**Background**

Growers of snack tomatoes can't find enough pickers. They need a greenhouse harvesting robot that travels between two crop rows, finds ripe fruit, picks it singly and fills a crate. A small machine builder will make 20 a year. Growers' own staff will use and repair them.

**Goals**

- Pick fruit of 20 to 35 mm and up to 50 g. A firm fruit needs a pull of 15 N to part from its stalk.
- Reach fruit hanging 0.7 to 1.3 m above the path and up to 650 mm to either side of the row's middle.
- Lay the fruit unbruised in the grower's 400 x 300 x 120 mm crate, and carry up to 10 kg of it.
- Travel at 0.3 m/s or more in the row.
- Work 8 hours on a charge at an average of 120 W.

**Constraints**

- It runs on the heating pipes: 51 mm in diameter, 550 mm between centres, tops 80 mm above the path, ends ramped at 1 in 10. Between rows it crosses flat concrete.
- At most 1,150 mm wide, 1,700 mm long and 1,900 mm high, not counting what reaches out for fruit.
- At most 70 kg without fruit. One worker moves it to the next row, with no more than 300 N of effort under a full crate.
- The air is damp and up to 35 °C, with drip, juice and direct sun.
- People can stop it from either end and from a distance. A stopped machine can still be pushed out of the row.
- Parts and materials cost at most 9,000 euros a machine. Tooling for the whole product costs at most 3,000 euros.
- One fitter assembles it with hand tools.

---

**What the row asks for**

The fruit hangs in a tall, narrow band on both sides, so the machine needs 0.6 m of vertical travel and 650 mm of side reach. The fruit itself weighs almost nothing. The heavy load is the 15 N pull, and where that force closes decides the arm.

**Layout**

| Choice | Taken | Alternative, and why it loses |
|---|---|---|
| Reaching | A lift carrying three upright pivots | Level pivots carry the arm's weight: (0.85 x 0.13 + 1.1 x 0.35 + 0.55 x 0.66) x 9.81 = 8.4 N m at the shoulder, over the chosen servo's 5 N m |
| Parting the fruit | Belts pull it while a fork holds the stalk | If the arm pulls instead, with the gripper turned square to the stretched links, the shoulder takes 15 x 0.585 = 8.8 N m |
| Changing rows | Castors and a handle | Powered steering adds drives, against the cost aim |
| Lifting | Ball screw | On a belt pulley of 16 mm radius, 57 N needs 0.9 N m; the motor gives 0.52 |
| Frame | Bolted slotted profile | A welded frame needs a jig and can't be adjusted |

Link masses here are estimates.

**Two kinds of ground, one wheel set**

Each wheel set carries a 96 mm nylon roller for the pipe, a 194 mm flange and a 230 mm rubber tyre. The flanges' inner faces stand 606 mm apart, which leaves 2.5 mm beside each pipe. In the row the tyres hang free.

The 4 N m gearmotor drives the rear axle through a 2:1 toothed belt, which gives 8 N m. That is 8 / 0.048 = 167 N at the rollers. The loaded machine, about 71 kg, needs 70 N on the ramp, plus rolling losses. At 450°/s the rollers run at 1.25 x π x 0.096 = 0.38 m/s.

A laser sensor in front and an inductive one behind watch for the pipes' ends. At the row's end the worker lifts the rear, and the machine swings on its castors.

**The lift**

The mast is a 78 x 75 mm extrusion of our own that encloses a size 15 profile rail and a 12 x 20 ball screw. Its die is the one large tool we pay for. A 0.3 mm stainless strip on magnets shuts the slot against drip, and the slider passes beneath it.

Carriage and arm weigh about 5.8 kg, or 57 N. The motor gives 2π x 0.52 / 0.020 = 163 N, or 147 N after losses. At 1,200 rpm the lift runs at 400 mm/s, and a brake holds it without power. Its driver halts when the force is 40 N off. A snag at the gripper's prongs then adds 40 x 0.763 = 31 N m to the 8 N m that the arm's own weight puts on the shoulder. Its bearings stand an estimated 43. So small a spare is a guess and leaves out the lift's momentum, which has to be worked out; the bearings may have to stand farther apart.

**The arm**

The links are 250 and 335 mm, and the belts' idlers stand 151.5 mm beyond the wrist: 737 mm in all. Shoulder and elbow share one module, a 5 N m strain wave servo that turns a hub on two 6805 bearings. With about 0.39 kg m² stretched out, 5 N m reaches 180°/s in a quarter of a second.

The wrist has a 1.2 N m servo and two 6801 bearings 9 mm apart. A 40 N snag at the prongs gives them 40 x 0.178 = 7.1 N m, against an estimated 9.4.

**Holding a tomato without crushing it**

Two fingers carry ribbed silicone belts. Shut, the belts' noses stand 15 mm apart. A cam opens them to 44 mm, so they pass a 35 mm fruit without touching it.

Springs then close them. Each is preloaded to 2.55 N/mm x 8 mm = 20 N and acts 54 mm from the pivot, so a small fruit feels about 10 N and a large one 14 N, rising to about 18 N at the backstop. Each belt motor gives 0.09 N m at a pulley of 7.96 mm pitch radius, or 11.3 N. Half of 15 N, plus sliding losses, asks about 9.7 N.

The fork takes the stalk's reaction, so the pull stays inside the gripper.

**Where the fruit goes**

The crate sits behind the mast, on a shelf above the battery. Forearm and wrist sink beside it, and only the gripper reaches in, 8 mm over the rim. A large fruit falls about 120 + 8 + 25 − 10 − 17 = 126 mm onto a loose 10 mm foam mat.

**Pieces and processes at 20 a year**

| Pieces | Material | Process, and what it asks |
|---|---|---|
| Frame bars, arm bars, mast | 6063-T6 | Extruded, sawn square; some drilled |
| Frame and mast blocks, hubs, slider, table | 6061-T6 | Milled or turned; inner corners to suit cutters |
| Sheet brackets, control box, shelf | 5052-H32 | Laser-cut and bent; no tools of their own; edges of deck and shelf rounded by hand |
| Axles, spindles | Stainless 303 | Turned; resists damp |
| Handle | 6061-T6 tube | Bent |
| Fingers, gripper shell, belt motors' block | PA12 | Sintered, then reamed or tapped; moulds would exceed the tooling money |
| Covers | PETG | Printed |
| Opener cam | Stainless 420 | Milled, hardened |

Drives, bearings, rail, screw, belts, wheels, battery, camera and most electronics are bought. The motion board and the gripper's board are our own.

**Power, leads and stopping**

The battery holds 25.6 x 50 = 1,280 Wh, and a shift takes 120 x 8 = 960 Wh. A cable chain of 75 mm radius feeds the carriage. It bends the 6 mm camera lead at 12.5 diameters and the arm's 7 mm one at 10.7. At each pivot the arm's lead twists or loops over a length of its own.

Two stop buttons and a radio stop drop both contactors, and the brakes close. A spring-return switch frees the travel brake from a battery rail that stays live, so a stopped machine can be pushed. A filter fan cools the control box.

**Assembly and service**

The fitter slides in the slot nuts, bolts up the frame, and stands the bench-built mast in it, with the foot blocks already on. Wheels and drive follow, then boxes and battery, then carriage and arm. The gripper's fingers, opener and belts are put together on the bench; its belt drive, shell and springs follow on the arm. Leads go in before the parts that cover them.

For a new picking belt, the springs, the shell and the bridge over the fingers come off, the idler slides back, and the belt lifts out upward. With the crate away, the control box's lid lifts straight off.

**Check against the brief**

- Fruit size: met. The belts close to 15 mm and open to 44 mm, or 39 mm at the backstop.
- 50 g fruit: met; upright pivots carry none of its weight as torque.
- 15 N pull: to be tested. The motors suffice, but a 20 mm fruit needs friction of 7.5 / 10.3 = 0.73 against wet skin. If the belts slip, their ribs or springs must change.
- Picking height: met, 0.62 to 1.45 m on these pipes.
- Side reach: met, 737 mm.
- Unbruised fruit: to be tested, squeeze and fall alike.
- Crate and 10 kg: met; 100 N x 232 mm = 23 N m puts about 300 N on each of the four screws that hold the shelf's arm to the mast, or 300 / (5 x 2) = 30 N/mm² on its 2 mm sheet, which yields at about 190.
- Speed: met, 0.38 m/s. Grip on wet pipes and ramps is to be tested.
- 8 hours: met by the sum above.
- Pipe fit: met, with 2.5 mm a side.
- Size: met without the bumpers; with them the length is to be tested, as they take it to the full 1,700 mm and need a delay of no more than 0.1 s. About 1,003 mm wide and 1,540 mm long with the castors swung outward, and 1,672 mm high on the pipes.
- Mass: to be tested. The budget is 53 kg, but the pieces add up to about 61 kg.
- Handling effort: to be tested, estimated at 240 N.
- Climate: to be tested. The control box should stay about 12 K over the greenhouse.
- Stopping: met, with a button 336 mm in from the front, one 570 mm in from the rear, and a radio stop.
- Pushing after a stop: to be tested, with a flat battery over a whole row. The brake's release needs a charged battery and a hand on its switch. Without it, the worker lifts the rear by the handle until the braked rollers leave the pipes, and wheels the machine out on the front ones. They stand nearer the load than the castors, so this takes less than the castors' 240 N; with 70 N for the ramp, √(240² + 70²) = 250 N at most.
- Finding ripe fruit and picking it singly: not shown; camera and gripper have to be tried in the crop.
- Use and repair by growers' staff: to be tested, a belt change first.
- Cost and tooling: not costed; the prices of parts and die have to be added up before release. Castors for steering, stock profile, printed covers and a single die serve them.
- One fitter: to be tested. The control box arrives welded, but bearings, pins and clinch nuts have to be pressed in, which takes a vice or a hand press.

Two hazards can't stay, and guarding people from them is missed: whoever stands in the machine's way has only the stops. Each end needs a pressure-sensitive bumper that drops the contactors as the buttons do. The pair has 1,700 − 1,540 = 160 mm of length to share, so each can give way by about 70 mm. Wet pipes may hardly brake, so its springs must stop the machine: if the drive's delay of 0.1 s uses up 38 mm, they press with 71 x 0.38² / (2 x 0.032) = 160 N on average (a plain spring ends at 208 N), or 80 N at the 0.3 m/s that the brief asks. Where the rear one sits has to be worked out, as the handle reaches farthest back and the worker lifts by it; so have the springs and the contacts' way into the safety relay. Nor can the arm's swing stay unguarded: at 180°/s its prongs pass at 0.763 x π = 2.4 m/s. It needs a safe speed, or a sensor that halts it near people.

Left square, the cut edges of shelf and deck could cut a hand at the crate. The deck's rim and windows and the tops of the shelf's lips are therefore rounded to a radius of 0.5 mm, and the lips' short ends and corners, still square in the model, have to be filed to match, at the price of a little handwork.

Some weak spots stay open. The lift's upper buffer has only 3 mm of stroke before metal meets metal, which only a runaway uses up; it must be taller, and the lift has height to spare. The screw's bearing pair may float by 0.3 mm, and the carriage's weight keeps it seated; a shim must take up the play. Each finger has an unloaded sliver about 0.5 mm thick, to be thickened or cut away.

The model that follows still lacks the bumpers. I won't release it for building until they are in and the arm's swing is made safe.

design.py (build123d, millimetres) builds the pieces and their assembly, and ends with product, the parts list, where each made piece names the folder of its shop programs. Part 1 of 7:

FILE: design.py
"""Greenhouse tomato harvester: a pipe-rail trolley with a lift, a three-pivot arm and a belt gripper."""

import math
from functools import cache, partial

from build123d import *


# ---- Slotted profile, 20 series, slot 6
CELL = 20
PROFILE = 2 * CELL
SLOT_MOUTH, SLOT_WIDE, SLOT_LIP, SLOT_DEEP = 6, 11, 1.6, 6
PORT = 4.2  # core size of M5
GUSSET_T, GUSSET_HOLE = 4.5, 30

# ---- Frame
CROSS_Z = 160
FRAME_TOP = CROSS_Z + CELL  # top of the cross members, underside of the upper rails
FRAME_LOW = CROSS_Z - CELL
FRONT_Y = -260
CROSSBAR_L = 800
UPPER_X, UPPER_L = 190, 1120  # length
LOWER_X, LOWER_L = 92.5, 400  # length
CROSS_L = 2 * UPPER_X + PROFILE
MAST_CROSS_Y, MID_CROSS_Y, REAR_CROSS_Y = 80, 420, 800
JOINT_T, PORT_TAP = 3, 12  # plates hang the cross members from the upper rails
RAISED_Y, RAISED_LEFT_L, RAISED_RIGHT_L = 105, 124, 152
RAISED_TOP = FRAME_TOP + 3 * PROFILE
DECK_T, DECK_HALF = 3, 168
EDGE_R = 0.5  # deck and shelf are rounded, so they can't cut a hand at the crate
DECK_Z = FRAME_TOP + DECK_T
DECK_SCREW_X = 140
CASTOR_X, CASTOR_PLATE_T = 421, 12
CASTOR_PLATE_HOLES = [(x, y) for x in (-40, -62) for y in (-10, 10)]
CASTOR_D, CASTOR_W, CASTOR_H, CASTOR_TRAIL = 100, 32, 126, 30
CASTOR_TURN = (150, 90)
HANDLE_D, HANDLE_WALL, HANDLE_R, HANDLE_SLOPE = 20, 2, 90, 35  # the rear is lifted by it and swung round on the castors, with 200 N, or 240 N under a full crate
HANDLE_Y, HANDLE_SCREW_Y = (735, 915, 1210), (750, 850)  # its ends, its first bend and its grip
HANDLE_SLEEVE_D = 10  # its screws clamp sleeves that reach through the tube

# ---- Running gear, for heating pipes of 51 mm at 550 mm centres; their ends are sunk in the path, or have a ramp of 1 in 10
GAUGE, PIPE_D, PIPE_PLAY = 550, 51, 2.5
TYRE_D, RIM_D = 230, 190
AXLE_Z = TYRE_D / 2
IDLER_Y, DRIVE_Y = 20, 700
ROLLER_D, ROLLER_L = 96, 81
ROLLER_RECESS = (78, 38)  # in its inner end, clear of the pipe
FLANGE_D, FLANGE_T = 194, 12
FLANGE_RECESS = (110, 176, 4)  # behind the wheel, it saves weight: its two diameters and its depth
ROLLER_X = GAUGE / 2 + PIPE_D / 2 + PIPE_PLAY - ROLLER_L
HUB_D, COLLAR_D, COLLAR_T, WEB_T = 52, 88, 8, 10
COLLAR_Z = ROLLER_L + FLANGE_T
WEB_Z = COLLAR_Z + COLLAR_T
HUB_L = WEB_Z + WEB_T
WHEEL_PCD, SLEEVE_D, WHEEL_INSERT_L, WHEEL_WASHER_T = 74, 10, 14, 1.6  # the wheel bolts clamp metal only: washer, sleeve, collar, sleeve, insert
IDLER_TYRE = (107, 139)  # from the roller's inner end
DRIVE_TYRE = (104, 160)
AXLE_D, AXLE_END_D, AXLE_SEAT = 20, 18, 55
AXLE_HALF = ROLLER_X + HUB_L - 1
AXLE_SHOULDER = ROLLER_X + HUB_L - AXLE_SEAT
AXLE_CAP_T, AXLE_TAP, KEY_W, KEY_SEAT = 4, 18, 6, 3.5
WHEEL_GROOVE, PIVOT_GROOVE, GROOVE_W = 19, 23.9, 1.3  # for DIN 471 circlips on 20 and 25
HUB_KEY_X, HUB_KEY_L, PULLEY_KEY_L = AXLE_HALF - 28, 32, 25  # keys to DIN 6885 A, 6 x 6
STUB_END = 142
STUB_EAR_T, STUB_HOLE_Y = 11, 30
PILLOW_H, PILLOW_BOLTS, PILLOW_FOOT, GRUB_Z = 33.3, 95, 14, 14.5  # UCP204
PAD_T, PAD_SEAT, PAD_GAP = FRAME_TOP - AXLE_Z - PILLOW_H, 11, 68
PAD_HOLES = [(x, y) for x in (-10, 10) for y in (-25, 25)]
BELT_PITCH, BELT_W, MOTOR_TEETH, AXLE_TEETH = 5, 15, 20, 40  # HTD 5M
BELT_CENTRES = 123.98  # for a belt of 80 teeth
BELT_X, PULLEY_X, PULLEY_L = 146, 128, 28
TRAVEL_Y, TRAVEL_X, TRAVEL_PCD, TRAVEL_T = DRIVE_Y - BELT_CENTRES, 121, 70, 5
TRAVEL_FOOT_HOLES = [(UPPER_X + x - TRAVEL_X, y) for x in (-10, 10) for y in (-24, 24)]
GUARD_POST, FILLER_SCREW = (0, 45), (0, 7)  # from the middle of the axle pulley; both screws lie behind the control box
GUARD_EAR, GUARD_EAR_T = (UPPER_X - CELL / 2 - BELT_X, -76), 4  # screwed to the upper rail from below
GUARD_SIDES, GUARD_WALL, GUARD_SLOT = (-21, 15), 2, AXLE_D + 4
TRAVEL_PILOT, TRAVEL_SHAFT, TRAVEL_KEY, MOTOR_HUB_D = 50, 14, 5, 28  # a 60 mm planetary gearbox, its key to DIN 6885 A
END_SENSOR_Y, END_PLATE_T = 930, 5  # 230 behind the drive rollers: more than the trolley needs to stop on wet pipes
END_SENSOR_HOLES = [(x - GAUGE / 2, REAR_CROSS_Y + y - END_SENSOR_Y) for x, y in ((145, -10), (175, 10))]
END_SENSOR_TIP, END_SENSOR_THREAD = -60, (-52, 14)  # its face runs 8 above the pipe
FRONT_SENSOR_SIZE, FRONT_SENSOR_HOLES = (31, 20, 11), [(-12.7, -7), (12.7, -7)]
FRONT_SENSOR_AT, FRONT_SENSOR_TILT = (10, 27), 30  # below its bracket's screws and behind the crossbar; it sees the pipe 255 ahead of the front rollers
FRONT_BRACKET_T, FRONT_BRACKET_HOLES = 3, [(-36, 0), (-20, 0)]
RAIL_CLAMP_Y = (-120, -70, -20, 30, 250, 480)  # P-clips along the right upper rail

# ---- Mast
MAST_HALF, MAST_FRONT, MAST_BACK, MAST_WALL = 39, -15, 60, 2.5
MAST_Z0, MAST_Z1 = 95, 1330
MAST_L = MAST_Z1 - MAST_Z0
MAST_SLOT, MAST_LIP, FOOT_PLATE_T = 41, 4, 3
MAST_PORTS = [(x, y) for x in (-32, 32) for y in (-1, 53)]
MAST_PAD_Y = 40  # the side walls are thick here
RAIL_Y, RAIL_L, RAIL_Z0, RAIL_PITCH, GUIDE_H = 52, 1000, 313, 60, 28  # size 15 profile rail
RAIL_HOLES = [RAIL_Z0 + 20 + RAIL_PITCH * k for k in range(17)]
GUIDE_HOLES = [(x, z) for x in (-13, 13) for z in (-13, 13)]
SCREW_Y, SCREW_D, SCREW_LEAD, NUT_D, NUT_PCD = 5, 12, 20, 24, 32
LIFT_DOWN, LIFT_UP = 250, 580
CARRIAGE_Z, SLIDER_HALF, BUFFER_H = 660, 75, 15
NUT_FLANGE_T = 10
LOW_BLOCK_TOP = CARRIAGE_Z - SLIDER_HALF - NUT_FLANGE_T - LIFT_DOWN - BUFFER_H
LOW_BLOCK_T, LOW_BLOCK_HOLE_X = 16, 4
LOW_BUFFER, TOP_BUFFER = (16, SCREW_Y), (15, SCREW_Y + 11)
TOP_BLOCK_H, TOP_FRONT, TOP_SEAT = 40, -27, 22
MOUNT_D, MOUNT_H, MOUNT_PCD, MOUNT_SCREW_Z = 58, 50, 46, 14  # for a 40 mm servo flange: pilot 30, bolt circle 46
MOUNT_PILOT, MOUNT_KEY_D, MOUNT_KEY_Z = 30, 12, (16, 32)
LIFT_MOTOR_L, LIFT_PLUG_Z, MOTOR_COVER_H, MOTOR_NOTCH = 140, 100, 250, (24, 30)
BUTTON_WALL, MAST_STOP_Y = 2.4, 16  # the front stop button stands on the motor cover, 1.65 m high and in view from all sides
SIDE_CLIP_Z, BACK_CLIP_Z, CLIP_Y = (268, 365), (640, 940, 1240), 48
STRIP_W, STRIP_T, STRIP_PAD_T, STRIP_PAD_H, STRIP_CLAMP_T = 48, 0.3, 9, 12, 2
MAGNET_X, MAGNET_W, MAGNET_T = 21.5, 2, 1.5  # magnet strips hold the cover strip on the slot's edges
STRIP_LIFT, STRIP_R, STRIP_CROWN = 5, 100, 18  # it is lifted only within the carriage
GLIDE_W, GLIDE_T, SHOE_Z, SHOE_H, SHOE_SCREW_X = 14, 1, 67, 10, 7  # it runs over a glide on the slider and under two shoes on the table
SHOE_T, FELT_T, WING_GAP = 5, 4, 1  # the shoes' felt is pressed by 0.3 and takes up the mast's tolerance, as the gap under the slider's wings does
STRIP_PAD_X, STRIP_SCREW_X = 31, 13
FOOT_W, FOOT_D, FOOT_Z0, FOOT_H = LOWER_X - CELL - MAST_HALF, 40, 102, 106
FOOT_SIDE_Z, FOOT_TIE_Z, FOOT_SINK = (127, 195), CROSS_Z - 50, 5.5
FOOT_SPARE_X, FOOT_SPARE_Z = 66, (118, 133, 177, 193)
CHAIN_X, CHAIN_BACK, CHAIN_Z, CHAIN_W, CHAIN_T = -58, 4, 355, 26, 23  # at the lowest lift its loop stays above the lower rails
CHAIN_R = 75  # 12.5 diameters of the camera's lead
CHAIN_Y, CHAIN_FRONT = CHAIN_BACK - CHAIN_T / 2 - CHAIN_R, CHAIN_BACK - CHAIN_T - 2 * CHAIN_R
CHAIN_MOVING, CHAIN_FIXED, CHAIN_PITCH, CHAIN_END_L = 215, 325, 20, 28  # the two runs, above the loop's middle
CHAIN_PLATE_T, CHAIN_ANCHOR_LOW, CHAIN_ANCHOR_Z = 3, 628, (645, 675)

# ---- Carriage, heights from its middle
WING_Y, WING_HALF, TABLE_Y, TABLE_T, TABLE_LOW, TABLE_STEP = -19, 30, -24, 12, -95, -42
TABLE_FACE = TABLE_Y - TABLE_T
TABLE_SCREWS = [(x, z) for x in (-32, 32) for z in (-30, 42)]
BRACKET_SCREW_Z = (24, 60)
POST_SCREWS = [(x, z) for x in (-12, 12) for z in (38, 56)]
SHOE_SCREWS, SHOE_SEAT, TABLE_SPARE_Z = [(x * SHOE_SCREW_X, z * SHOE_Z) for z in (-1, 1) for x in (-1, 1)], 3.5, -89
SIDE_FRAME_SCREWS = [(x, -22) for x in (-15, 15)]
CHAIN_ARM_Z = (-82, -56)
SHOULDER_Y, SHOULDER_Z, BRACKET_T = -145, 744, 4
SIDE_Z, SIDE_T, SIDE_HALF, SIDE_Y = 665, 4, 73, -150
SIDE_BAR_L, SIDE_BAR_W, SIDE_BAR_H, SIDE_BAR_Z, SIDE_PORT = 116, 40, 28, 735, 14
BAR_CAP_T, SIDE_TAP, SIDE_BAR_END, SIDE_BAR_WALL, FOREARM_TAP = 2, 10, 14, 2, 16
JUNCTION_Y, USB_HUB_Y, JUNCTION_SIZE, JUNCTION_SCREW_X = -91, -63, (56, 26, 32), 22  # two boxes on the side frame, behind the shoulder's servo
HEAD_Z, HEAD_T = 1014, 5
CAMERA_AT, DEPTH_AT = (-53, -31), (-29, -35)
USB_SHELL, USB_BODY, USB_WINDOW = (8.3, 2.5, 6.5), (12, 6.5, 20), (14, 8.5)  # the camera's plug, USB Type-C
DEPTH_RISE, DEPTH_SIZE = 12, (13, 50, 20)  # the depth sensor's face stands ahead of the camera's lens, so it sees both rows
CAMERA_TAB_HOLES = [(-68, 17), (-53, 17)]
LAMP_HOLDER_HOLES = [(-10, -15), (22, -58)]
LAMP_BARS = [(13, -42), (30, -52)]
LEAD_CLAMPS = [(-17, -130, 1), (35, -2, -1), (12, -180, 1)]  # P-clips: their screws, on the plate's front or back
CLAMP_REACH, CLAMP_T, CLAMP_D, ARM_CLAMP_X = 11, 1.2, 6, 68
CLAMP_RISE = CLAMP_D / 2 + CLAMP_T + 0.05

# ---- Arm
UPPER_ARM, FOREARM = 250, 335
SHOULDER_POSE, ELBOW_POSE = 10.5, 79.5
SHOULDER_SWING, ELBOW_SWING, WRIST_SWING = 120, 145, 120
# One pivot serves shoulder and elbow; heights from the plate that its spindle stands on
SERVO_D, SERVO_L, SERVO_PCD, SERVO_PILOT, SERVO_CAP_PCD, SERVO_SOCKET_Z = 42, 62, 36, 24, 30, -48
SPIGOT_D, SPIGOT_HOLE = 28, 28.2  # the spindle reaches through its plate and centres the servo's pilot
SPIGOT_L, PILOT_SEAT = 3.5, 2  # spigot and seat end short of the servo, so the screws clamp the thinnest plate too
STOP_R, STOP_PIN_D, STOP_PIN_L, OVERTRAVEL = 34, 5, 14, 2.5  # a pin under each hub meets a screw's head just outside the range
PIVOT_R, PIVOT_LOW, PIVOT_TOP, PIVOT_PCD = 28, 8, 34, 46
PIVOT_BEARINGS, PIVOT_BEARING_W = (9.5, 26), 7
TONGUE_T, CAP_T, CAP_TAP_X, CAP_RING = 7.5, 9, 13.5, (19, 34)
SERVO_SHAFT, SERVO_KEY, SPINDLE_D, SPINDLE_BORE = 10, 3, 24.99, 20  # the bearings slide on the spindle, so the arm lifts off
TONGUE_HOLES = [(x, y) for x in (40, 68) for y in (-10, 10)]
ELBOW_Z = SHOULDER_Z + 2 * (PIVOT_LOW + TONGUE_T) + CELL
BAR_START, BAR_Z, ROOT_T, ROOT_START, ROOT_END, ROOT_HALF, ROOT_HOLES = 36, 4, 6, 26, 96, 18, (48, 84)
SPLITTER_X, SPLITTER_SIZE = 66, (26, 20, 14)
COVER_POST, COVER_WALL, COVER_SEAT = (50, 34), 2.4, 70
COVER_SIDE = [(-40, -7), (119, -7), (119, 32), (48, 109), (-19, 109), (-36, 92), (-40, 50)]
COVER_END = [(-52, -7), (52, -7), (52, 32), (22, 109), (-22, 109), (-52, 32)]
COVER_PLAN = [(-9, -52), (119, -52), (119, 52), (-9, 52), (-40, 24), (-40, -24)]
HOUSING_D, HOUSING_H = 68, 36.5
LID_DROP, SERVO_COLLAR_H = 6, 16  # the skirt of the shoulder's lid, and the collar round its servo
# Wrist; heights from the top of its servo
WRIST_Z, WRIST_BACK, WRIST_PLATE_T, WRIST_BOSS_D = 813, 28, 10, 26
WRIST_BEARINGS = (1.5, 10.5)  # two 6801, 9 apart, stand 9.4 N m; the lift's 40 N on the prongs are 7.1 N m
WRIST_SERVO, WRIST_PILOT = (-14, 23, 14, 28), 18  # rear, front, half width, height
WRIST_HOLES = [(x, s * y) for x, y in ((-11.6, 10.4), (19, 11)) for s in (-1, 1)]
WRIST_PEG_R, WRIST_PEG_Z = 15.6, WRIST_PLATE_T + 0.5  # a peg under the hub meets the heads of the two rear screws at 124 degrees
WRIST_COVER_SCREW, WRIST_COVER_TOP = (9, -5), 6
WRIST_HUB_D, WRIST_HUB_T, WRIST_HUB_TOP, WRIST_HUB_PCD, WRIST_SET_Z, WRIST_SHAFT = 38, 6, 22, 28, 19, 6
CLEAT_L, CLEAT_SCREW_Y, CLEAT_SCREW_Z, CLEAT_TIE = 19, 8, 5, (-15.5, -0.5)
FOREARM_BAR_L = FOREARM - BAR_START - WRIST_BACK
FOREARM_CLIP_X = (140, 250)

# ---- Gripper; heights from the top of its spine
SPINE_T = 4
PIN_X, PIN_Y, FINGER_TOE, FINGER_OPEN = 24, 21, 1.5, 6.9  # the belts' noses are 15 apart when shut, and 44 when the cam holds them open
PICK_PITCH, PICK_TEETH, PICK_TOOTH = 2.5, 122, (1.5, 1, 0.7)  # toothed belts T2.5 to DIN 7721; a tooth's root, tip and height
DRUM_TEETH, DRUM_GROOVE = 20, (1.75, 1.05, 0.75)  # pulleys and idlers are cut from toothed bar T2.5 to DIN 7721; a groove's mouth, floor and depth
FINGER_L = (PICK_TEETH - DRUM_TEETH) * PICK_PITCH / 2
TAKE_UP, IDLER_SEATS = (-3, 0.8), (9, 28)  # the idler slides back to take its belt, and is drawn forward and clamped to tighten it
PIN_HOLE, ROLLER_PIN_HOLE = 4.02, 3.97  # for pins of 4 h8, on which the bearings slide
BRIDGE_X, BRIDGE_HALF, BRIDGE_Z, BRIDGE_T, BRIDGE_GROOVE = (16, 39), 7.5, 30.3, 6, 3  # it holds the pins' upper ends
BRIDGE_FEET, BRIDGE_SCREWS, BRIDGE_SEAT = [(x, y) for x in (23, 35) for y in (-4.5, 4.5)], [(PIN_X, y) for y in (-14.5, 14.5)], 5
MODULE, PINION_TEETH, GEAR_TEETH, BACKLASH = 0.8, 20, 30, 0.08
MOTOR_X = PIN_X - MODULE * (PINION_TEETH + GEAR_TEETH) / 2
MOTOR_Z, MOTOR_SCREW_Y, MOTOR_SEAT, MOTOR_PILOT = 12.5, 4.5, 1.6, 4.02
GEAR_Z, GEAR_W, GEAR_SEAT, GEAR_BORE, DRUM_D, DRUM_BORE, DRUM_TOP = 3.5, 5, 13, 12.92, 15.4, 7.5, 26
PICK_Z, PICK_W, PICK_T, RIB_PITCH, RIB_H = 11.5, 14, 2.3, 5, 0.8
BACK_Y, TAPE_T, TAPE_END = 6.65, 0.25, 8  # the working run slides on PTFE: a pull of 15 N asks 9.7 N of each belt, which is driven with 11.3
FINGER_TOP, FINGER_CORE, FINGER_WALL, FINGER_RIBS = 30, 8.8, 11.2, (44, 64, 92)  # the belt goes on from above, between the core's roof and the outer wall
FINGER_RIDGE, FINGER_FLAT_X, FACET_Z, FACET_SLOPE = (20, 17.2), 60, 26, (0.055, 0.07)  # the outer wall's ridge, and the facet under it
HOOD_Z, SHELL_WALL = 31, 2
OPENER_X, OPENER_SERVO, OPENER_SCREW_X, OPENER_SHAFT, OPENER_FLAT = 60, (43, 66, 6, 25.5), (47, 62), 5, 2  # rear, front, half width, height
# The cam has two eccentric lobes; it opens both fingers by 6.5 degrees on ball bearings, with 0.22 N m at most
CAM_Z, CAM_T, CAM_R, CAM_THROW, CAM_TURN, CAM_LOBE, CAM_FILLET = 30.5, 3.5, 7.5, 2.3, 140, (-59, -54, 117), 3  # a lobe's end, peak and start
CAM_ROLLER, CAM_ROLLER_Z, ROLLER_PIN_L, FORK_HALF, FORK_Y, FORK_TOP = (59.5, 10.2), 30.3, 10, 5.5, (5.5, 20), 37.5
LUG_X, LUG_L, LUG_Y, LUG_T, LUG_TOP = 78, 13, 2.6, 6, 46
# Each belt presses with 10 N on a fruit of 20 and 14 N on one of 35
SPRING_Y, SPRING_Z, SPRING_D, SPRING_WIRE, SPRING_COILS, SPRING_FITTED, SPRING_FREE = 4.1, 40, 8, 1, 10, 22, 30
PLUG_M, PLUG_L, PLUG_TAP_Y, PLUG_BOSS_D, PLUG_BOSS_Y = 10, 5, 23, 17, 32
FLARE_D, FLARE_L, FLARE_Y = 12, 9, 22  # the spring's bore widens toward the finger, whose seat swings forward as it opens
BLOCK_BACK, BLOCK_FOOT, BLOCK_DOWEL, SHELL_SCREW, BOARD_HOLE = -17, (-12, 28), (-12, 22), (-12, 21), (27, 13)
SHELL_DIMPLE = (-21.5, 21.5)
STALK_Z, STALK_T, STALK_HALF, STALK_SCREW, STALK_SEAT = 37, 2, 10, (133, 5.5), 43
STALK_NOTCH, STALK_SLOT, STALK_TIP = 144, 5, 178  # the prongs lead the stalk in until the fruit hangs 7 behind the idlers
FRUIT_WAY_X, FRUIT_SENSOR_X, FRUIT_SENSOR_H, FRUIT_LEAD_Z = 106, 118, 4.5, 39.8  # room for a fruit of 20 to 35 under the nose, up to a backstop
# x, half width, height of the shoulder, half width of the top, height of the top
SHELL_ROWS = [(-32, 30, 30, 24, 37), (-23, 36, 31, 26, 39), (-7, 36, 37, 28, 45), (-2, 36, 42, 26, 56), (32, 36, 38, 22, 57),
              (48, 35, 35, 20, 53), (62, 34, 36, 23, 56), (83, 34, 36, 23, 56), (92, 28, 35, 18, 45)]
NOSE_ROWS = [(88, 19, 35, 11, 44), (138, 17, 37, 11, 43), (146, 15, 35, 11, 40)]
SHELL_BACK, SHELL_LEAN = -31.5, 0.1  # the back's outer face at the spine, and its slope
GRIPPER_BOARD = (62, 28)

# ---- Supply and controls
BOX_Y, BOX_D, BOX_H = 160, 230, 245
BATTERY_W, POWER_BOX_W, POWER_LID_H = 213, 118, 18
BATTERY_X, POWER_X, BOX_MID = DECK_HALF - BATTERY_W / 2, POWER_BOX_W / 2 - DECK_HALF, BOX_Y + BOX_D / 2
FLOOR_SEAL_T = 1  # the blue box stands on a seal round each of its screws
STRAP_X, STRAP_W, STRAP_T = 96, 22, 1.5
ISOLATOR_AT = (-55, 198)  # on the blue box's left wall: along the row, up
CHARGE_FUSE_AT, CONVERTER_FUSE_AT, FUSE_HOLDER = (-40, 200), (60, 108), (36, 20, 10)  # inside its right and its left wall
DRIVER_X, DRIVER_BRACKET_X, DRIVER_Y, DRIVER_HOLE_X, DRIVER_HOLE_Z, DRIVER_T = -128, -115, 118, 9, 23, 3
CONTROL_X, CONTROL_W, CONTROL_H, CONTROL_T = 25, 318, 302, 1.2
CONTROL_STEP = (DECK_HALF - 1 - CONTROL_X, PROFILE - DECK_T + 1)  # its right wall stands over the upper rail
CONTROL_D = 280
CONTROL_SCREW_X, CONTROL_NUT_IN = 95, 13
LID_SKIRT, LID_PLAY, GASKET_T, GASKET_GAP = 14, 0.5, 3, 2
# A filter fan blows in low on the right, and the air leaves high on the left: with 50 W and the sun on it, the box is 12 K over the greenhouse
VENT, VENT_CUT, VENT_PITCH, VENT_Y, FAN_Z, FAN_T = 116, 92, 102, 72, 105, 30
OUTLET_Z, OUTLET_T = 215, 14
RELEASE_SWITCH, RESET_BUTTON, CHARGE_SOCKET = (75, 230), (0, 230), (0, 170)  # 22.3 mm panel holes
STOP_POST_AT, STOP_POST_D, STOP_POST_H, STOP_POST_SCREW_X = (-75, 90), 56, 112, 22  # on the lid: the rear stop button is 0.63 m high
ANTENNA_AT = (-75, 25)
HARNESS_HOLES = [(-125, 265), (-125, 110)]
# Leads through the boxes' walls: across, up, diameter
SUPPLY_LEADS = {"travel": (5, 4, 7), "logic": (-2.5, 7, 5), "board": (-7.5, 1, 5), "12 V": (-4.5, -6, 4), "charge": (1.5, -7.5, 5), "coil": (7, -4, 4)}
MAST_LEADS = {"lift bus": (-6, -3, 4), "arm": (4, -3, 7), "camera": (-2, 6, 6), "mast stop": (6, 6, 4)}
DECK_LEADS = {"motor": (0, 3, 8), "rear end": (-3, -4.5, 4), "front end": (3, -4.5, 4)}
DRIVER_LEADS = {"red": (-2, -2, 3), "black": (2, 2, 3)}
SHELF_Z, SHELF_T, SHELF_HALF, SHELF_SLOPE, LINER_T = 515, 1.5, 186, 40, 4
SHELF_Y, SHELF_D = 272, 280  # its floor seats the grower's crate, and ends ahead of the control box's lid
CRATE, CRATE_PLAY, MAT = (400, 300, 120), 8, (350, 250, 10)  # a Euro crate, whose base is 370 x 270; the gripper's gap over its rim; the loose mat that is laid in it
SHELF_ARM_T, SHELF_ARM_Y, SHELF_ARM_Z = 2, (28, 78, 402), (464, 502)  # its ears, its web's two ends; its screws in the mast
CONTROL_Y = MID_CROSS_Y + CONTROL_D / 2
# Units on the deck: middle, then length along the row, width and height
CONTROL_UNITS = {"computer": ((-62, 514), (120, 125, 60)), "travel driver": ((50, 512), (110, 50, 90)), "safety relay": ((100, 508), (100, 23, 110)), "radio stop": ((135, 490), (70, 23, 90))}
POWER_UNITS = {"contactor": ((POWER_X + 22, 208), (50, 45, 70)), "second contactor": ((POWER_X + 22, 288), (50, 45, 70)), "precharge": ((POWER_X + 22, 357), (26, 30, 25)),
               "fuse block": ((POWER_X - 30, 226), (90, 30, 35)), "converter": ((POWER_X - 30, 335), (60, 35, 75))}
UNITS = {**CONTROL_UNITS, **POWER_UNITS}
UNIT_EAR = 7  # from a unit's end to its screw
MOTION_BOARD, MOTION_AT, STANDOFF_H = (140, 90), (-48, 635), 10
MOTION_HOLES = [(x, y) for x in (-65, 0, 65) for y in (-40, 40)]
POWER_PITCH = 5.08  # the power poles of the supply's plug and the arm's lie in line
MOTION_PLUGS = {"supply": (-48, -36), "host": (-17, -35), "stop": (16, -36), "base bus": (42, -36), "arm": (POWER_PITCH - 48, 36), "lift bus": (16, 36), "rear end": (42, 36), "front end": (60, 16)}
DECK_CABLE_HOLE = (70, 625)

# ---- Standard sizes
PITCH = {1.6: 0.35, 2.5: 0.45, 3: 0.5, 4: 0.7, 5: 0.8, 6: 1, 8: 1.25, 10: 1.5, 12: 1.75, 16: 2}
CLEAR = {1.6: 1.8, 2.5: 2.9, 3: 3.4, 4: 4.5, 5: 5.5, 6: 6.6, 8: 9, 10: 11}
CAP_HEAD = {1.6: (3, 1.5), 2.5: (4.5, 2), 3: (5.5, 2.5), 4: (7, 3), 5: (8.5, 4), 6: (10, 5), 8: (13, 6)}  # head, key
BUTTON_HEAD = {3: (5.7, 1.65, 2), 4: (7.6, 2.2, 2.5), 5: (9.5, 2.75, 3)}  # head, height, key
TIGHT = 0.02  # seats of pressed outer rings lie so much under size; those of the smallest half as much
BEARINGS = {"6004": (20, 42, 12), "6805": (25, 37, 7), "6801": (12, 21, 5), "608": (8, 22, 7), "684": (4, 9, 4), "7000": (10, 26, 8)}

X, Y, Z = Vector(1, 0, 0), Vector(0, 1, 0), Vector(0, 0, 1)
CUT, KEEP = Mode.SUBTRACT, Mode.INTERSECT
BOTH = (-1, 1)
ON_BASE = (Align.CENTER, Align.CENTER, Align.MIN)


# ======== Features

def aim(point, up, along=None):
    """A place at point whose z points up, and whose x points along."""
    return Location(Plane(origin=point, z_dir=up, x_dir=along))


def ring_of(pcd, count=4, start=45):
    return [(pcd / 2 * math.cos(math.radians(start + 360 * k / count)), pcd / 2 * math.sin(math.radians(start + 360 * k / count))) for k in range(count)]


def at_height(points, z):
    return [(x, y, z) for x, y in points]


def slab(x0, x1, y0, y1, z0, z1, mode=Mode.ADD, radius=0):
    """A box between limits, its upright edges rounded by radius."""
    extrude(outline([(x0, y0), (x1, y0), (x1, y1), (x0, y1)], Plane.XY.offset(min(z0, z1)), radius), abs(z1 - z0), dir=Z, mode=mode)


def drum(d, z0, z1, at=(0, 0), mode=Mode.ADD):
    with Locations((*at, z0)):
        Cylinder(d / 2, z1 - z0, align=ON_BASE, mode=mode)


def outline(points, plane=Plane.XY, radius=0):
    with BuildSketch(plane) as sketch:
        with BuildLine():
            Polyline(*points, close=True)
        make_face()
        if radius:
            fillet(sketch.vertices(), radius)
    return sketch.sketch


def hexagon(flats, z0, z1, mode=Mode.ADD):
    extrude(outline(ring_of(flats / math.cos(math.pi / 6), 6, 0), Plane.XY.offset(z0)), z1 - z0, dir=Z, mode=mode)


def turned(profile, mode=Mode.ADD):
    """Revolves a profile of (diameter, z) points."""
    revolve(outline([(d / 2, z) for d, z in profile], Plane.XZ), Axis.Z, mode=mode)


def groove(d, z):
    """For a circlip to DIN 471."""
    turned([(d, z), (d + 3, z), (d + 3, z + GROOVE_W), (d, z + GROOVE_W)], CUT)


def bore(d, depth, points, way=-Z, mode=CUT):
    with Locations(*[aim(p, way) for p in points]):
        Cylinder(d / 2, depth, align=ON_BASE, mode=mode)


def tapped(m, depth, points, way=-Z):
    """A blind thread, its core drilled three pitches deeper."""
    bore(m, depth, points, way)
    bore(round(m - PITCH[m] + 0.01, 1), depth + 3 * PITCH[m], points, way)


def counterbored(m, depth, sink, points, way=-Z, head=None):
    bore(CLEAR[m], depth, points, way)
    bore(head or CAP_HEAD[m][0] + 1, sink, points, way)


def flange(start, end, inward, onward, t, r, leg, angle=90):
    """Bends a sheet along start-end, a line on its inner face. leg: the flat's length, or its outline along and away from that line."""
    start, end = Vector(start), Vector(end)
    axis = Axis(start + inward * r, onward.cross(inward))
    along, span = (end - start).normalized(), (end - start).length
    revolve(Face(Wire.make_polygon([start, end, end - inward * t, start - inward * t])), axis, angle)
    points = leg if isinstance(leg, list) else [(0, 0), (span, 0), (span, leg), (0, leg)]
    flat = Face(Wire.make_polygon([start + along * u + onward * v for u, v in points]))
    add(Solid.extrude(flat, -inward * t).rotate(axis, angle))


def inset(points, wall):
    """An anticlockwise convex outline with each side moved in by wall."""
    corners = [Vector(p) for p in points]
    normals = [Z.cross(b - a).normalized() for a, b in zip(corners, corners[1:] + corners[:1])]
    moved = [p + (m + n) * (wall / (1 + m.dot(n))) for p, m, n in zip(corners, normals[-1:] + normals, normals)]
    return [(p.X, p.Y) for p in moved]


def gear_outline(teeth, z):
    """Involute teeth, 20 degrees, with one tooth on x."""
    pitch_r = MODULE * teeth / 2
    base, root, tip = pitch_r * math.cos(math.radians(20)), pitch_r - 1.25 * MODULE, pitch_r + MODULE
    involute = lambda r: math.tan(a := math.acos(min(base / r, 1))) - a
    half = lambda r: (math.pi * MODULE / 2 - BACKLASH) / (2 * pitch_r) + involute(pitch_r) - involute(r)
    with BuildSketch(Plane.XY.offset(z)) as sketch:
        with BuildLine():
            for k in range(teeth):
                point = lambda r, side, k=k: (r * math.cos(a := 2 * math.pi * k / teeth + side * half(r)), r * math.sin(a))
                for side in BOTH:
                    Line(point(root, side), point(base, side))
                    ThreePointArc(point(base, side), point(pitch_r + 0.1, side), point(tip, side))
                Line(point(tip, -1), point(tip, 1))
                Line(point(root, 1), point(root, -1, k + 1))
        make_face()
    return sketch.sketch


# ======== Standard parts

@cache
def cap_screw(m, length):
    head, key = CAP_HEAD[m]
    with BuildPart() as screw:
        turned([(0, -length), (0.78 * m, -length), (m, 0.11 * m - length), (m, 0), (head, 0), (head, 0.9 * m), (head - 0.2 * m, m), (0, m)])
        hexagon(key, 0.45 * m, m, CUT)
    return screw.part


@cache
def button_screw(m, length):
    head, height, key = BUTTON_HEAD[m]
    with BuildPart() as screw:
        with BuildSketch(Plane.XZ):
            with BuildLine():
                Polyline((0.3 * head, height), (0, height), (0, -length), (0.39 * m, -length), (m / 2, 0.11 * m - length), (m / 2, 0), (head / 2, 0), (head / 2, 0.15 * height))
                RadiusArc((head / 2, 0.15 * height), (0.3 * head, height), -0.6 * head)
            make_face()
        revolve(axis=Axis.Z)
        hexagon(key, 0.4 * height, height, CUT)
    return screw.part


@cache
def sunk_screw(m, length):
    with BuildPart() as screw:
        turned([(0, -length), (0.8 * m, -length), (m, 0.1 * m - length), (m, -0.62 * m), (2.24 * m, 0), (0, 0)])
        hexagon(BUTTON_HEAD[m][2], -0.44 * m, 0, CUT)
    return screw.part


@cache
def set_screw(m, length):
    with BuildPart() as screw:
        turned([(0, -length), (0.76 * m, -length), (m, 0.12 * m - length), (m, 0), (0, 0)])
        hexagon(m / 2, -0.45 * m, 0, CUT)
    return screw.part


@cache
def tapping_screw(d, length):
    with BuildPart() as screw:
        turned([(0, -length), (0.2 * d, -length), (d, 0.8 * d - length), (d, 0), (1.9 * d, 0), (1.9 * d, 0.48 * d), (1.25 * d, 0.83 * d), (0, 0.83 * d)])
        slab(-0.5 * d, 0.5 * d, -0.1 * d, 0.1 * d, 0.4 * d, d, CUT)
        slab(-0.1 * d, 0.1 * d, -0.5 * d, 0.5 * d, 0.4 * d, d, CUT)
    return screw.part


@cache
def hex_bolt(m, length, flats, height):
    with BuildPart() as bolt:
        hexagon(flats, 0, height)
        turned([(0, -length), (0.88 * m, -length), (m, 0.06 * m - length), (m, 0), (0, 0)])
    return bolt.part


@cache
def hex_nut(m, flats, height, collar=0):
    with BuildPart() as nut:
        hexagon(flats, 0, height)
        turned([(m, 0), (flats, 0), (1.16 * flats, 0.06 * flats), (1.16 * flats, height - 0.06 * flats), (flats, height), (m, height)], KEEP)
        if collar:
            turned([(m, height), (0.94 * flats, height), (0.8 * flats, height + collar), (m, height + collar)])
    return nut.part


@cache
def washer(hole, outside, t):
    with BuildPart() as ring:
        turned([(hole, 0), (outside, 0), (outside, t), (hole, t)])
    return ring.part


@cache
def dowel(d, length):
    with BuildPart() as pin:
        turned([(0, 0), (0.8 * d, 0), (d, 0.1 * d), (d, length - 0.1 * d), (0.8 * d, length), (0, length)])
    return pin.part


@cache
def key(width, length):
    """DIN 6885 A, along x."""
    with BuildPart() as part:
        with BuildSketch():
            SlotOverall(length, width)
        extrude(amount=width)
        chamfer(part.edges().filter_by(Plane.XY), 0.3)
    return part.part


def key_shape(width, length, x, z, mode):
    """A key or its seat on a shaft along z, from x outward."""
    with BuildSketch(Plane.YZ.offset(x)) as shape:
        with Locations((0, z)):
            SlotOverall(length, width, rotation=90)
    extrude(shape.sketch, width, dir=X, mode=mode)


@cache
def circlip(groove, t, back, lug):
    """DIN 471, as fitted."""
    with BuildPart() as ring:
        drum(groove + 1.6 * back, 0, t, (0, 0.2 * back))
        slab(-1.35 * lug, 1.35 * lug, -0.3 * groove, -groove, 0, t)
        drum(groove + 2 * lug, 0, t, mode=KEEP)
        drum(groove, 0, t, mode=CUT)
        slab(-0.45 * lug, 0.45 * lug, 0, -groove - lug, 0, t, CUT)
        bore(0.45 * lug, t, [(s * 0.9 * lug, -groove / 2 - 0.3 * lug, t) for s in BOTH])
    return ring.part


def seat_of(size):
    """Diameter and depth of the bore that a bearing is pressed into."""
    return BEARINGS[size][1] - TIGHT, BEARINGS[size][2]


@cache
def inner_ring(size):
    d, outside, w = BEARINGS[size]
    return washer(d, d + 0.32 * (outside - d), w)


@cache
def outer_ring(size):
    d, outside, w = BEARINGS[size]
    race, seal = d + 0.32 * (outside - d) + 0.2, outside - 0.3 * (outside - d)
    with BuildPart() as ring:  # balls and seals go with the outer ring
        turned([(race, 0.3), (seal, 0.3), (seal, 0), (outside - 0.4, 0), (outside, 0.2), (outside, w - 0.2), (outside - 0.4, w), (seal, w), (seal, w - 0.3), (race, w - 0.3)])
    return ring.part


@cache
def make_slot_nut():
    with BuildPart() as nut:
        extrude(outline([(-5, 0), (-5, -2.1), (-4, -3.1), (4, -3.1), (5, -2.1), (5, 0)], Plane.YZ), 2.9, both=True)
        slab(-2.9, 2.9, -2.9, 2.9, 0, 1.3)
        drum(5, -4, 2, mode=CUT)
    return nut.part


@cache
def make_clinch_nut():
    with BuildPart() as nut:
        turned([(4, -0.9), (5.4, -0.9), (5.4, 0), (7.9, 0), (7.9, 2), (4, 2)])
    return nut.part


@cache
def make_spring_screw():
    with BuildPart() as plug:
        turned([(0, -PLUG_L), (PLUG_M - 1.2, -PLUG_L), (PLUG_M, 0.6 - PLUG_L), (PLUG_M, 0), (0, 0)])
        hexagon(5, -3, 0, CUT)
    return plug.part


@cache
def make_standoff():
    with BuildPart() as post:
        hexagon(5.5, 0, STANDOFF_H)
        drum(3, -6, 0)
        drum(3, STANDOFF_H - 7, STANDOFF_H, mode=CUT)
    return post.part


@cache
def grommet(hole, wall, lip=2):
    with BuildPart() as ring:
        turned([(hole - 2 * lip, -2), (hole + 4, -2), (hole + 4, 0), (hole, 0), (hole, wall), (hole + 2.4, wall), (hole, wall + 1.5), (hole - 2 * lip, wall + 1.5)])
    return ring.part


def cable_seal(hole, wall, leads, slit=False):
    with BuildPart() as seal:  # a blind grommet, pierced for its leads; slit, it goes round leads that have their plugs on
        add(grommet(hole, wall))
        drum(hole - 2, -2, wall + 1.5)
        for x, y, d in leads.values():
            drum(d, -2, wall + 1.5, (x, y), CUT)
            if slit:
                with Locations(aim((x, y, -2), Z, (x, y, 0))):
                    Box(hole, 0.2, wall + 4, align=(Align.MIN, Align.CENTER, Align.MIN), mode=CUT)
    return seal.part


@cache
def make_gusset():
    with BuildPart() as gusset:
        extrude(outline([(0, 0), (PROFILE, 0), (PROFILE, GUSSET_T), (GUSSET_T, PROFILE), (0, PROFILE)], Plane.XZ), 9.8, both=True)
        slab(GUSSET_T, PROFILE, -7.3, 7.3, GUSSET_T, PROFILE, CUT)
        bore(CLEAR[5], GUSSET_T, [(GUSSET_HOLE, 0, 0)], Z)
        bore(CLEAR[5], GUSSET_T, [(0, 0, GUSSET_HOLE)], X)
    return gusset.part


# ======== Frame

@cache
def slotted_section(across, high):
    """Slotted profile of across x high cells, hollow between their cores."""
    slot = [(SLOT_MOUTH / 2, 1), (SLOT_MOUTH / 2, -SLOT_LIP), (SLOT_WIDE / 2, -SLOT_LIP), (SLOT_WIDE / 2, -3.4), (2.9, -SLOT_DEEP)]
    arm = [(8.4, -6.2), (12.3, -6.2), (15.9, -2.8), (18.2, -2.8), (18.2, 2.8), (15.9, 2.8), (12.3, 6.2), (8.4, 6.2)]
    half = [(2.8, 8.2), (2.8, 5.9), (6.2, 2.3), (6.2, -2.3), (2.8, -5.9), (2.8, -8.2)]
    cores = [(CELL * (i - (across - 1) / 2), CELL * (j - (high - 1) / 2)) for i in range(across) for j in range(high)]
    with BuildSketch() as section:
        RectangleRounded(across * CELL, high * CELL, 1.5)
        for x, y in cores:
            for dx, dy, turn in ((0, 1, 0), (-1, 0, 90), (0, -1, 180), (1, 0, 270)):
                if (x + dx * CELL, y + dy * CELL) not in cores:
                    with Locations(Location((x + dx * CELL / 2, y + dy * CELL / 2), turn)):
                        Polygon(*[(-u, v) for u, v in slot], *slot[::-1], align=None, mode=CUT)
        with Locations(*cores):
            Circle(PORT / 2, mode=CUT)
        if high > 1:
            with GridLocations(0, CELL, 1, high - 1):
                Polygon(*[p for c, s in ((1, 0), (0, 1), (-1, 0), (0, -1)) for p in [(c * u - s * v, s * u + c * v) for u, v in arm]], align=None, mode=CUT)
        elif across > 1:
            Polygon(*half[::-1], *[(-u, v) for u, v in half], align=None, mode=CUT)
    return section.sketch


def slotted(across, high, length):
    extrude(slotted_section(across, high), length, dir=Z)


@cache
def make_crossbar():
    with BuildPart() as bar:
        slotted(2, 2, CROSSBAR_L)
    return bar.part


PORTS = [(x * CELL / 2, y * CELL / 2) for x in BOTH for y in BOTH]
JOINT_PORTS, JOINT_SLOTS = ([(x, y + s * CELL) for x, y in PORTS] for s in BOTH)


@cache
def make_cross_member():
    with BuildPart() as bar:
        slotted(2, 2, CROSS_L)
        bore(5, PORT_TAP, at_height(PORTS, 0), Z)
        bore(5, PORT_TAP, at_height(PORTS, CROSS_L))
    return bar.part


@cache
def make_joining_plate():
    with BuildPart() as plate:
        slab(1 - CELL, CELL - 1, 1 - PROFILE, PROFILE - 1, 0, JOINT_T, radius=3)
        bore(CLEAR[5], JOINT_T, at_height(JOINT_PORTS + JOINT_SLOTS, JOINT_T))
    return plate.part


@cache
def make_upper_rail():
    with BuildPart() as rail:
        slotted(2, 2, UPPER_L)
    return rail.part


LOWER_TIE = (CELL, CELL / 2, MAST_PAD_Y - FRONT_Y)  # the bolt into the mast's foot


@cache
def make_lower_rail():
    with BuildPart() as rail:
        slotted(2, 2, LOWER_L)
        bore(CLEAR[5], PROFILE, [LOWER_TIE], -X)
    return rail.part

@cache
def make_left_raised_piece():
    with BuildPart() as bar:
        slotted(2, 4, RAISED_LEFT_L)
    return bar.part


@cache
def make_right_raised_piece():
    with BuildPart() as bar:
        slotted(2, 4, RAISED_RIGHT_L)
    return bar.part


def unit_screws(name):
    (x, y), (length, _, _) = UNITS[name]
    return [(x, y + s * (length / 2 + UNIT_EAR)) for s in BOTH]


CONTROL_UNIT_SCREWS, POWER_UNIT_SCREWS = ([p for name in units for p in unit_screws(name)] for units in (CONTROL_UNITS, POWER_UNITS))
UNIT_SCREWS = CONTROL_UNIT_SCREWS + POWER_UNIT_SCREWS
DECK_SCREWS = [(s * DECK_SCREW_X, y) for y in (MAST_CROSS_Y - 10, REAR_CROSS_Y - 10) for s in BOTH]
CONTROL_SCREWS = [(CONTROL_X + s * CONTROL_SCREW_X, y) for y in (MID_CROSS_Y - 10, MID_CROSS_Y + CONTROL_D + 10) for s in BOTH]
GUARD_SCREWS = [(BELT_X + x, DRIVE_Y + y) for x, y in (GUARD_POST, FILLER_SCREW)]
STANDOFFS = [(MOTION_AT[0] + x, MOTION_AT[1] + y) for x, y in MOTION_HOLES]


@cache
def make_deck():
    with BuildPart() as deck:
        slab(-DECK_HALF, DECK_HALF, MAST_CROSS_Y - 18, REAR_CROSS_Y, 0, DECK_T, radius=4)
        slab(-30, 68, BOX_Y + 25, BOX_Y + BOX_D - 25, 0, DECK_T, CUT, 12)  # windows save weight
        slab(124, 152, BOX_Y + 25, BOX_Y + BOX_D - 25, 0, DECK_T, CUT, 12)
        slab(-110, 110, MAST_CROSS_Y + 24, BOX_Y - 18, 0, DECK_T, CUT, 12)
        slab(-110, 110, MID_CROSS_Y + CONTROL_D + 28, REAR_CROSS_Y - 26, 0, DECK_T, CUT, 12)
        fillet(deck.edges().filter_by(Plane.XY), EDGE_R)
        bore(CLEAR[5], DECK_T, at_height(DECK_SCREWS + CONTROL_SCREWS, DECK_T))
        bore(4.5, DECK_T, at_height(GUARD_SCREWS, DECK_T))
        bore(5.4, DECK_T, at_height(UNIT_SCREWS, DECK_T))  # for clinch nuts
        bore(3, DECK_T, at_height(STANDOFFS, DECK_T))
        bore(20, DECK_T, at_height([DECK_CABLE_HOLE], DECK_T))
        for y in (BOX_Y - 2, BOX_Y + BOX_D + 2):  # slots for the strap
            slab(STRAP_X - 15, STRAP_X + 15, y - 2, y + 2, 0, DECK_T, CUT, 1.5)
    return deck.part


HANDLE_X, HANDLE_Z = UPPER_X - CELL - HANDLE_D / 2, FRAME_TOP + PROFILE - CELL / 2
HANDLE_SCREWS = [(s, y) for s in BOTH for y in HANDLE_SCREW_Y]


@cache
def make_handle():
    end, bend, grip = HANDLE_Y
    side = [(end, 0), (bend, 0), (grip, (grip - bend) * math.tan(math.radians(HANDLE_SLOPE)))]
    with BuildPart() as handle:
        with BuildLine() as path:
            FilletPolyline(*[(-HANDLE_X, y, z) for y, z in side], *[(HANDLE_X, y, z) for y, z in side[::-1]], radius=HANDLE_R)
        with BuildSketch(Plane((-HANDLE_X, end, 0), z_dir=Y)):
            Circle(HANDLE_D / 2)
            Circle(HANDLE_D / 2 - HANDLE_WALL, mode=CUT)
        sweep(path=path.line)
        bore(HANDLE_SLEEVE_D + 0.1, HANDLE_D + 2, [(s * HANDLE_X - HANDLE_D / 2 - 1, y, 0) for s, y in HANDLE_SCREWS], X)
    return handle.part


@cache
def make_castor_plate():
    with BuildPart() as plate:
        slab(-72, 27, -25, 25, 0, CASTOR_PLATE_T, radius=4)
        bore(12.5, CASTOR_PLATE_T, [(0, 0, CASTOR_PLATE_T)])  # M12 castor stem
        bore(CLEAR[5], CASTOR_PLATE_T, at_height(CASTOR_PLATE_HOLES, CASTOR_PLATE_T))
    return plate.part


CASTOR_RIM = CASTOR_D - 26
CASTOR_AXLE = (CASTOR_TRAIL, 0, CASTOR_D / 2 - CASTOR_H)


@cache
def make_castor_head():
    with BuildPart() as head:
        turned([(0, 42), (10, 42), (12, 41), (12, 0), (52, 0), (56, -3), (56, -8), (12, -8), (12, -20.4), (20, -20.4), (20, -23), (0, -23)])
    return head.part


@cache
def make_castor_fork():
    with BuildPart() as fork:
        turned([(12.2, -8.2), (50, -8.2), (60, -12), (64, -20.2), (12.2, -20.2)])
        for s in BOTH:
            with BuildSketch(Plane.XZ.offset(s * (CASTOR_W / 2 + 4.5))):
                with Locations((0, -22)):
                    Rectangle(50, 8)
                with Locations((CASTOR_AXLE[0], CASTOR_AXLE[2])):
                    Circle(10)
                make_hull()
            extrude(amount=1.5, both=True)
            bore(13, 4, [Vector(CASTOR_AXLE) + Y * s * (CASTOR_W / 2 + 6)], Y * s, Mode.ADD)
        bore(8, CASTOR_W + 8, [Vector(CASTOR_AXLE) - Y * (CASTOR_W / 2 + 4)], Y, Mode.ADD)
    return fork.part


@cache
def make_castor_wheel():
    half = CASTOR_W / 2
    side = [(8.2, half + 2.8), (18, half + 2.8), (22, half - 4), (CASTOR_RIM - 10, half - 4), (CASTOR_RIM - 6, half), (CASTOR_RIM, half)]
    with BuildPart() as wheel:
        turned(side + [(d, -z) for d, z in side[::-1]])
    return wheel.part


@cache
def make_castor_tyre():
    with BuildPart() as tyre:
        drum(CASTOR_D, -CASTOR_W / 2, CASTOR_W / 2)
        fillet(tyre.edges().filter_by(GeomType.CIRCLE), 10)
        drum(CASTOR_RIM, -CASTOR_W, CASTOR_W, mode=CUT)
    return tyre.part


# ======== Running gear

WHEEL_BOLTS = ring_of(WHEEL_PCD)
ROLLER_PROFILE = [(ROLLER_RECESS[0], 0), (ROLLER_D - 3, 0), (ROLLER_D, 1.5), (ROLLER_D, ROLLER_L - 0.5), (ROLLER_D - 1, ROLLER_L), (HUB_D + 1.1, ROLLER_L), (HUB_D + 0.1, ROLLER_L - 0.5),
                  (HUB_D + 0.1, ROLLER_RECESS[1]), (ROLLER_RECESS[0] - 4, ROLLER_RECESS[1]), (ROLLER_RECESS[0], ROLLER_RECESS[1] - 2)]
FLANGE_PROFILE = [(HUB_D + 0.1, 0), (FLANGE_D - 40, 0), (FLANGE_D - 4, 3), (FLANGE_D, 5), (FLANGE_D, FLANGE_T - 1), (FLANGE_D - 2, FLANGE_T), (HUB_D + 1.1, FLANGE_T), (HUB_D + 0.1, FLANGE_T - 0.5)]
HUB_OUTSIDE = [(HUB_D - 2, 0), (HUB_D, 1), (HUB_D, COLLAR_Z), (COLLAR_D - 1, COLLAR_Z), (COLLAR_D, COLLAR_Z + 0.5), (COLLAR_D, WEB_Z - 0.5), (COLLAR_D - 1, WEB_Z), (HUB_D, WEB_Z), (HUB_D, HUB_L - 1), (HUB_D - 2, HUB_L)]


@cache
def make_rail_roller():
    with BuildPart() as roller:
        turned(ROLLER_PROFILE)
        tapped(SLEEVE_D, WHEEL_INSERT_L + 3, at_height(WHEEL_BOLTS, ROLLER_L))
    return roller.part


@cache
def make_rail_flange():
    inner, outer, depth = FLANGE_RECESS
    with BuildPart() as disc:
        turned(FLANGE_PROFILE)
        turned([(inner, FLANGE_T - depth), (outer, FLANGE_T - depth), (outer, FLANGE_T), (inner, FLANGE_T)], CUT)
        bore(SLEEVE_D + 0.1, FLANGE_T, at_height(WHEEL_BOLTS, FLANGE_T))
    return disc.part


@cache
def make_idler_hub():
    seat, w = seat_of("6004")
    with BuildPart() as hub:
        turned(HUB_OUTSIDE + [(seat + 1, HUB_L), (seat, HUB_L - 0.5), (seat, HUB_L - w), (38, HUB_L - w), (38, w), (seat, w), (seat, 0.5), (seat + 1, 0)])
        bore(CLEAR[6], COLLAR_T, at_height(WHEEL_BOLTS, WEB_Z))
    return hub.part


HUB_KEYWAY = AXLE_END_D / 2 + 2.8


@cache
def make_drive_hub():
    seat = HUB_L - AXLE_SEAT
    with BuildPart() as hub:
        turned(HUB_OUTSIDE + [(AXLE_END_D + 1, HUB_L), (AXLE_END_D, HUB_L - 0.5), (AXLE_END_D, seat), (44, seat), (44, 0.5), (45, 0)])
        slab(0, HUB_KEYWAY, -KEY_W / 2, KEY_W / 2, seat, HUB_L, CUT)
        bore(CLEAR[6], COLLAR_T, at_height(WHEEL_BOLTS, WEB_Z))
    return hub.part


def wheel_centre(start, end):
    turned([(HUB_D + 0.2, WEB_Z), (RIM_D - 10, WEB_Z), (RIM_D - 10, start), (RIM_D, start), (RIM_D, end), (RIM_D - 8, end), (RIM_D - 12, WEB_Z + 6), (COLLAR_D + 10, WEB_Z + 6), (COLLAR_D + 4, HUB_L), (HUB_D + 0.2, HUB_L)])
    bore(SLEEVE_D + 0.1, WEB_T, at_height(WHEEL_BOLTS, HUB_L))
    bore(26, WEB_T, at_height(ring_of(134, 8, 22.5), HUB_L))


@cache
def make_idler_wheel():
    start, end = IDLER_TYRE
    with BuildPart() as wheel:
        wheel_centre(start - 12, end)
        turned([(RIM_D - 2, start - 12), (RIM_D + 18, start - 12), (RIM_D + 22, start - 6), (RIM_D + 22, start), (RIM_D - 2, start)])
    return wheel.part


@cache
def make_drive_wheel():
    with BuildPart() as wheel:
        wheel_centre(*DRIVE_TYRE)
    return wheel.part


def tread(start, end, shoulder):
    with BuildSketch(Plane.XZ) as section:
        with Locations((RIM_D / 2, start)):
            Rectangle((TYRE_D - RIM_D) / 2, end - start, align=Align.MIN)
        fillet(section.vertices().group_by(Axis.X)[-1], shoulder)
    revolve(section.sketch, Axis.Z)


@cache
def make_idler_tyre():
    with BuildPart() as tyre:
        tread(*IDLER_TYRE, 6)
    return tyre.part


@cache
def make_drive_tyre():
    start, end = DRIVE_TYRE
    middle = (start + end) / 2
    with BuildPart() as tyre:
        tread(start, end, 12)
        for s in BOTH:  # two rows of slanted grooves, staggered
            with Locations(*[Rot(0, 0, 12 * k + 3 * s) * Pos(TYRE_D / 2, 0, middle + s * 14) * Rot(s * 25, 0, 0) for k in range(30)]):
                Box(5, 3, 26, mode=CUT)
    return tyre.part


STUB_BLOCK_IN, STUB_BLOCK_OUT = UPPER_X - CELL - STUB_END, UPPER_X + CELL - STUB_END
STUB_SHOULDER = ROLLER_X - STUB_END
STUB_GROOVE = STUB_SHOULDER + HUB_L
STUB_L, STUB_RELIEF, STUB_NECK = STUB_GROOVE + 5, 5, 13  # the M16 thread runs out in the relief
STUB_COLLAR, STUB_FLATS, STUB_FLATS_L = 26, 22, 10  # a spanner holds it while its nut is turned


@cache
def make_stub_axle():
    d = AXLE_D - 0.01
    with BuildPart() as axle:
        turned([(0, 0), (13, 0), (16, 1.5), (16, STUB_BLOCK_IN), (STUB_NECK, STUB_BLOCK_IN), (STUB_NECK, STUB_BLOCK_IN + STUB_RELIEF), (d - 1, STUB_BLOCK_IN + STUB_RELIEF), (d, STUB_BLOCK_IN + STUB_RELIEF + 0.5), (d, STUB_BLOCK_OUT), (STUB_COLLAR, STUB_BLOCK_OUT),
                (STUB_COLLAR, STUB_SHOULDER), (AXLE_D, STUB_SHOULDER), (AXLE_D, STUB_L - 1), (AXLE_D - 2, STUB_L), (0, STUB_L)])
        groove(WHEEL_GROOVE, STUB_GROOVE)
        for s in BOTH:
            slab(s * STUB_FLATS / 2, s * STUB_COLLAR, -STUB_COLLAR, STUB_COLLAR, STUB_BLOCK_OUT, STUB_BLOCK_OUT + STUB_FLATS_L, CUT)
    return axle.part


STUB_RISE = FRAME_TOP - AXLE_Z
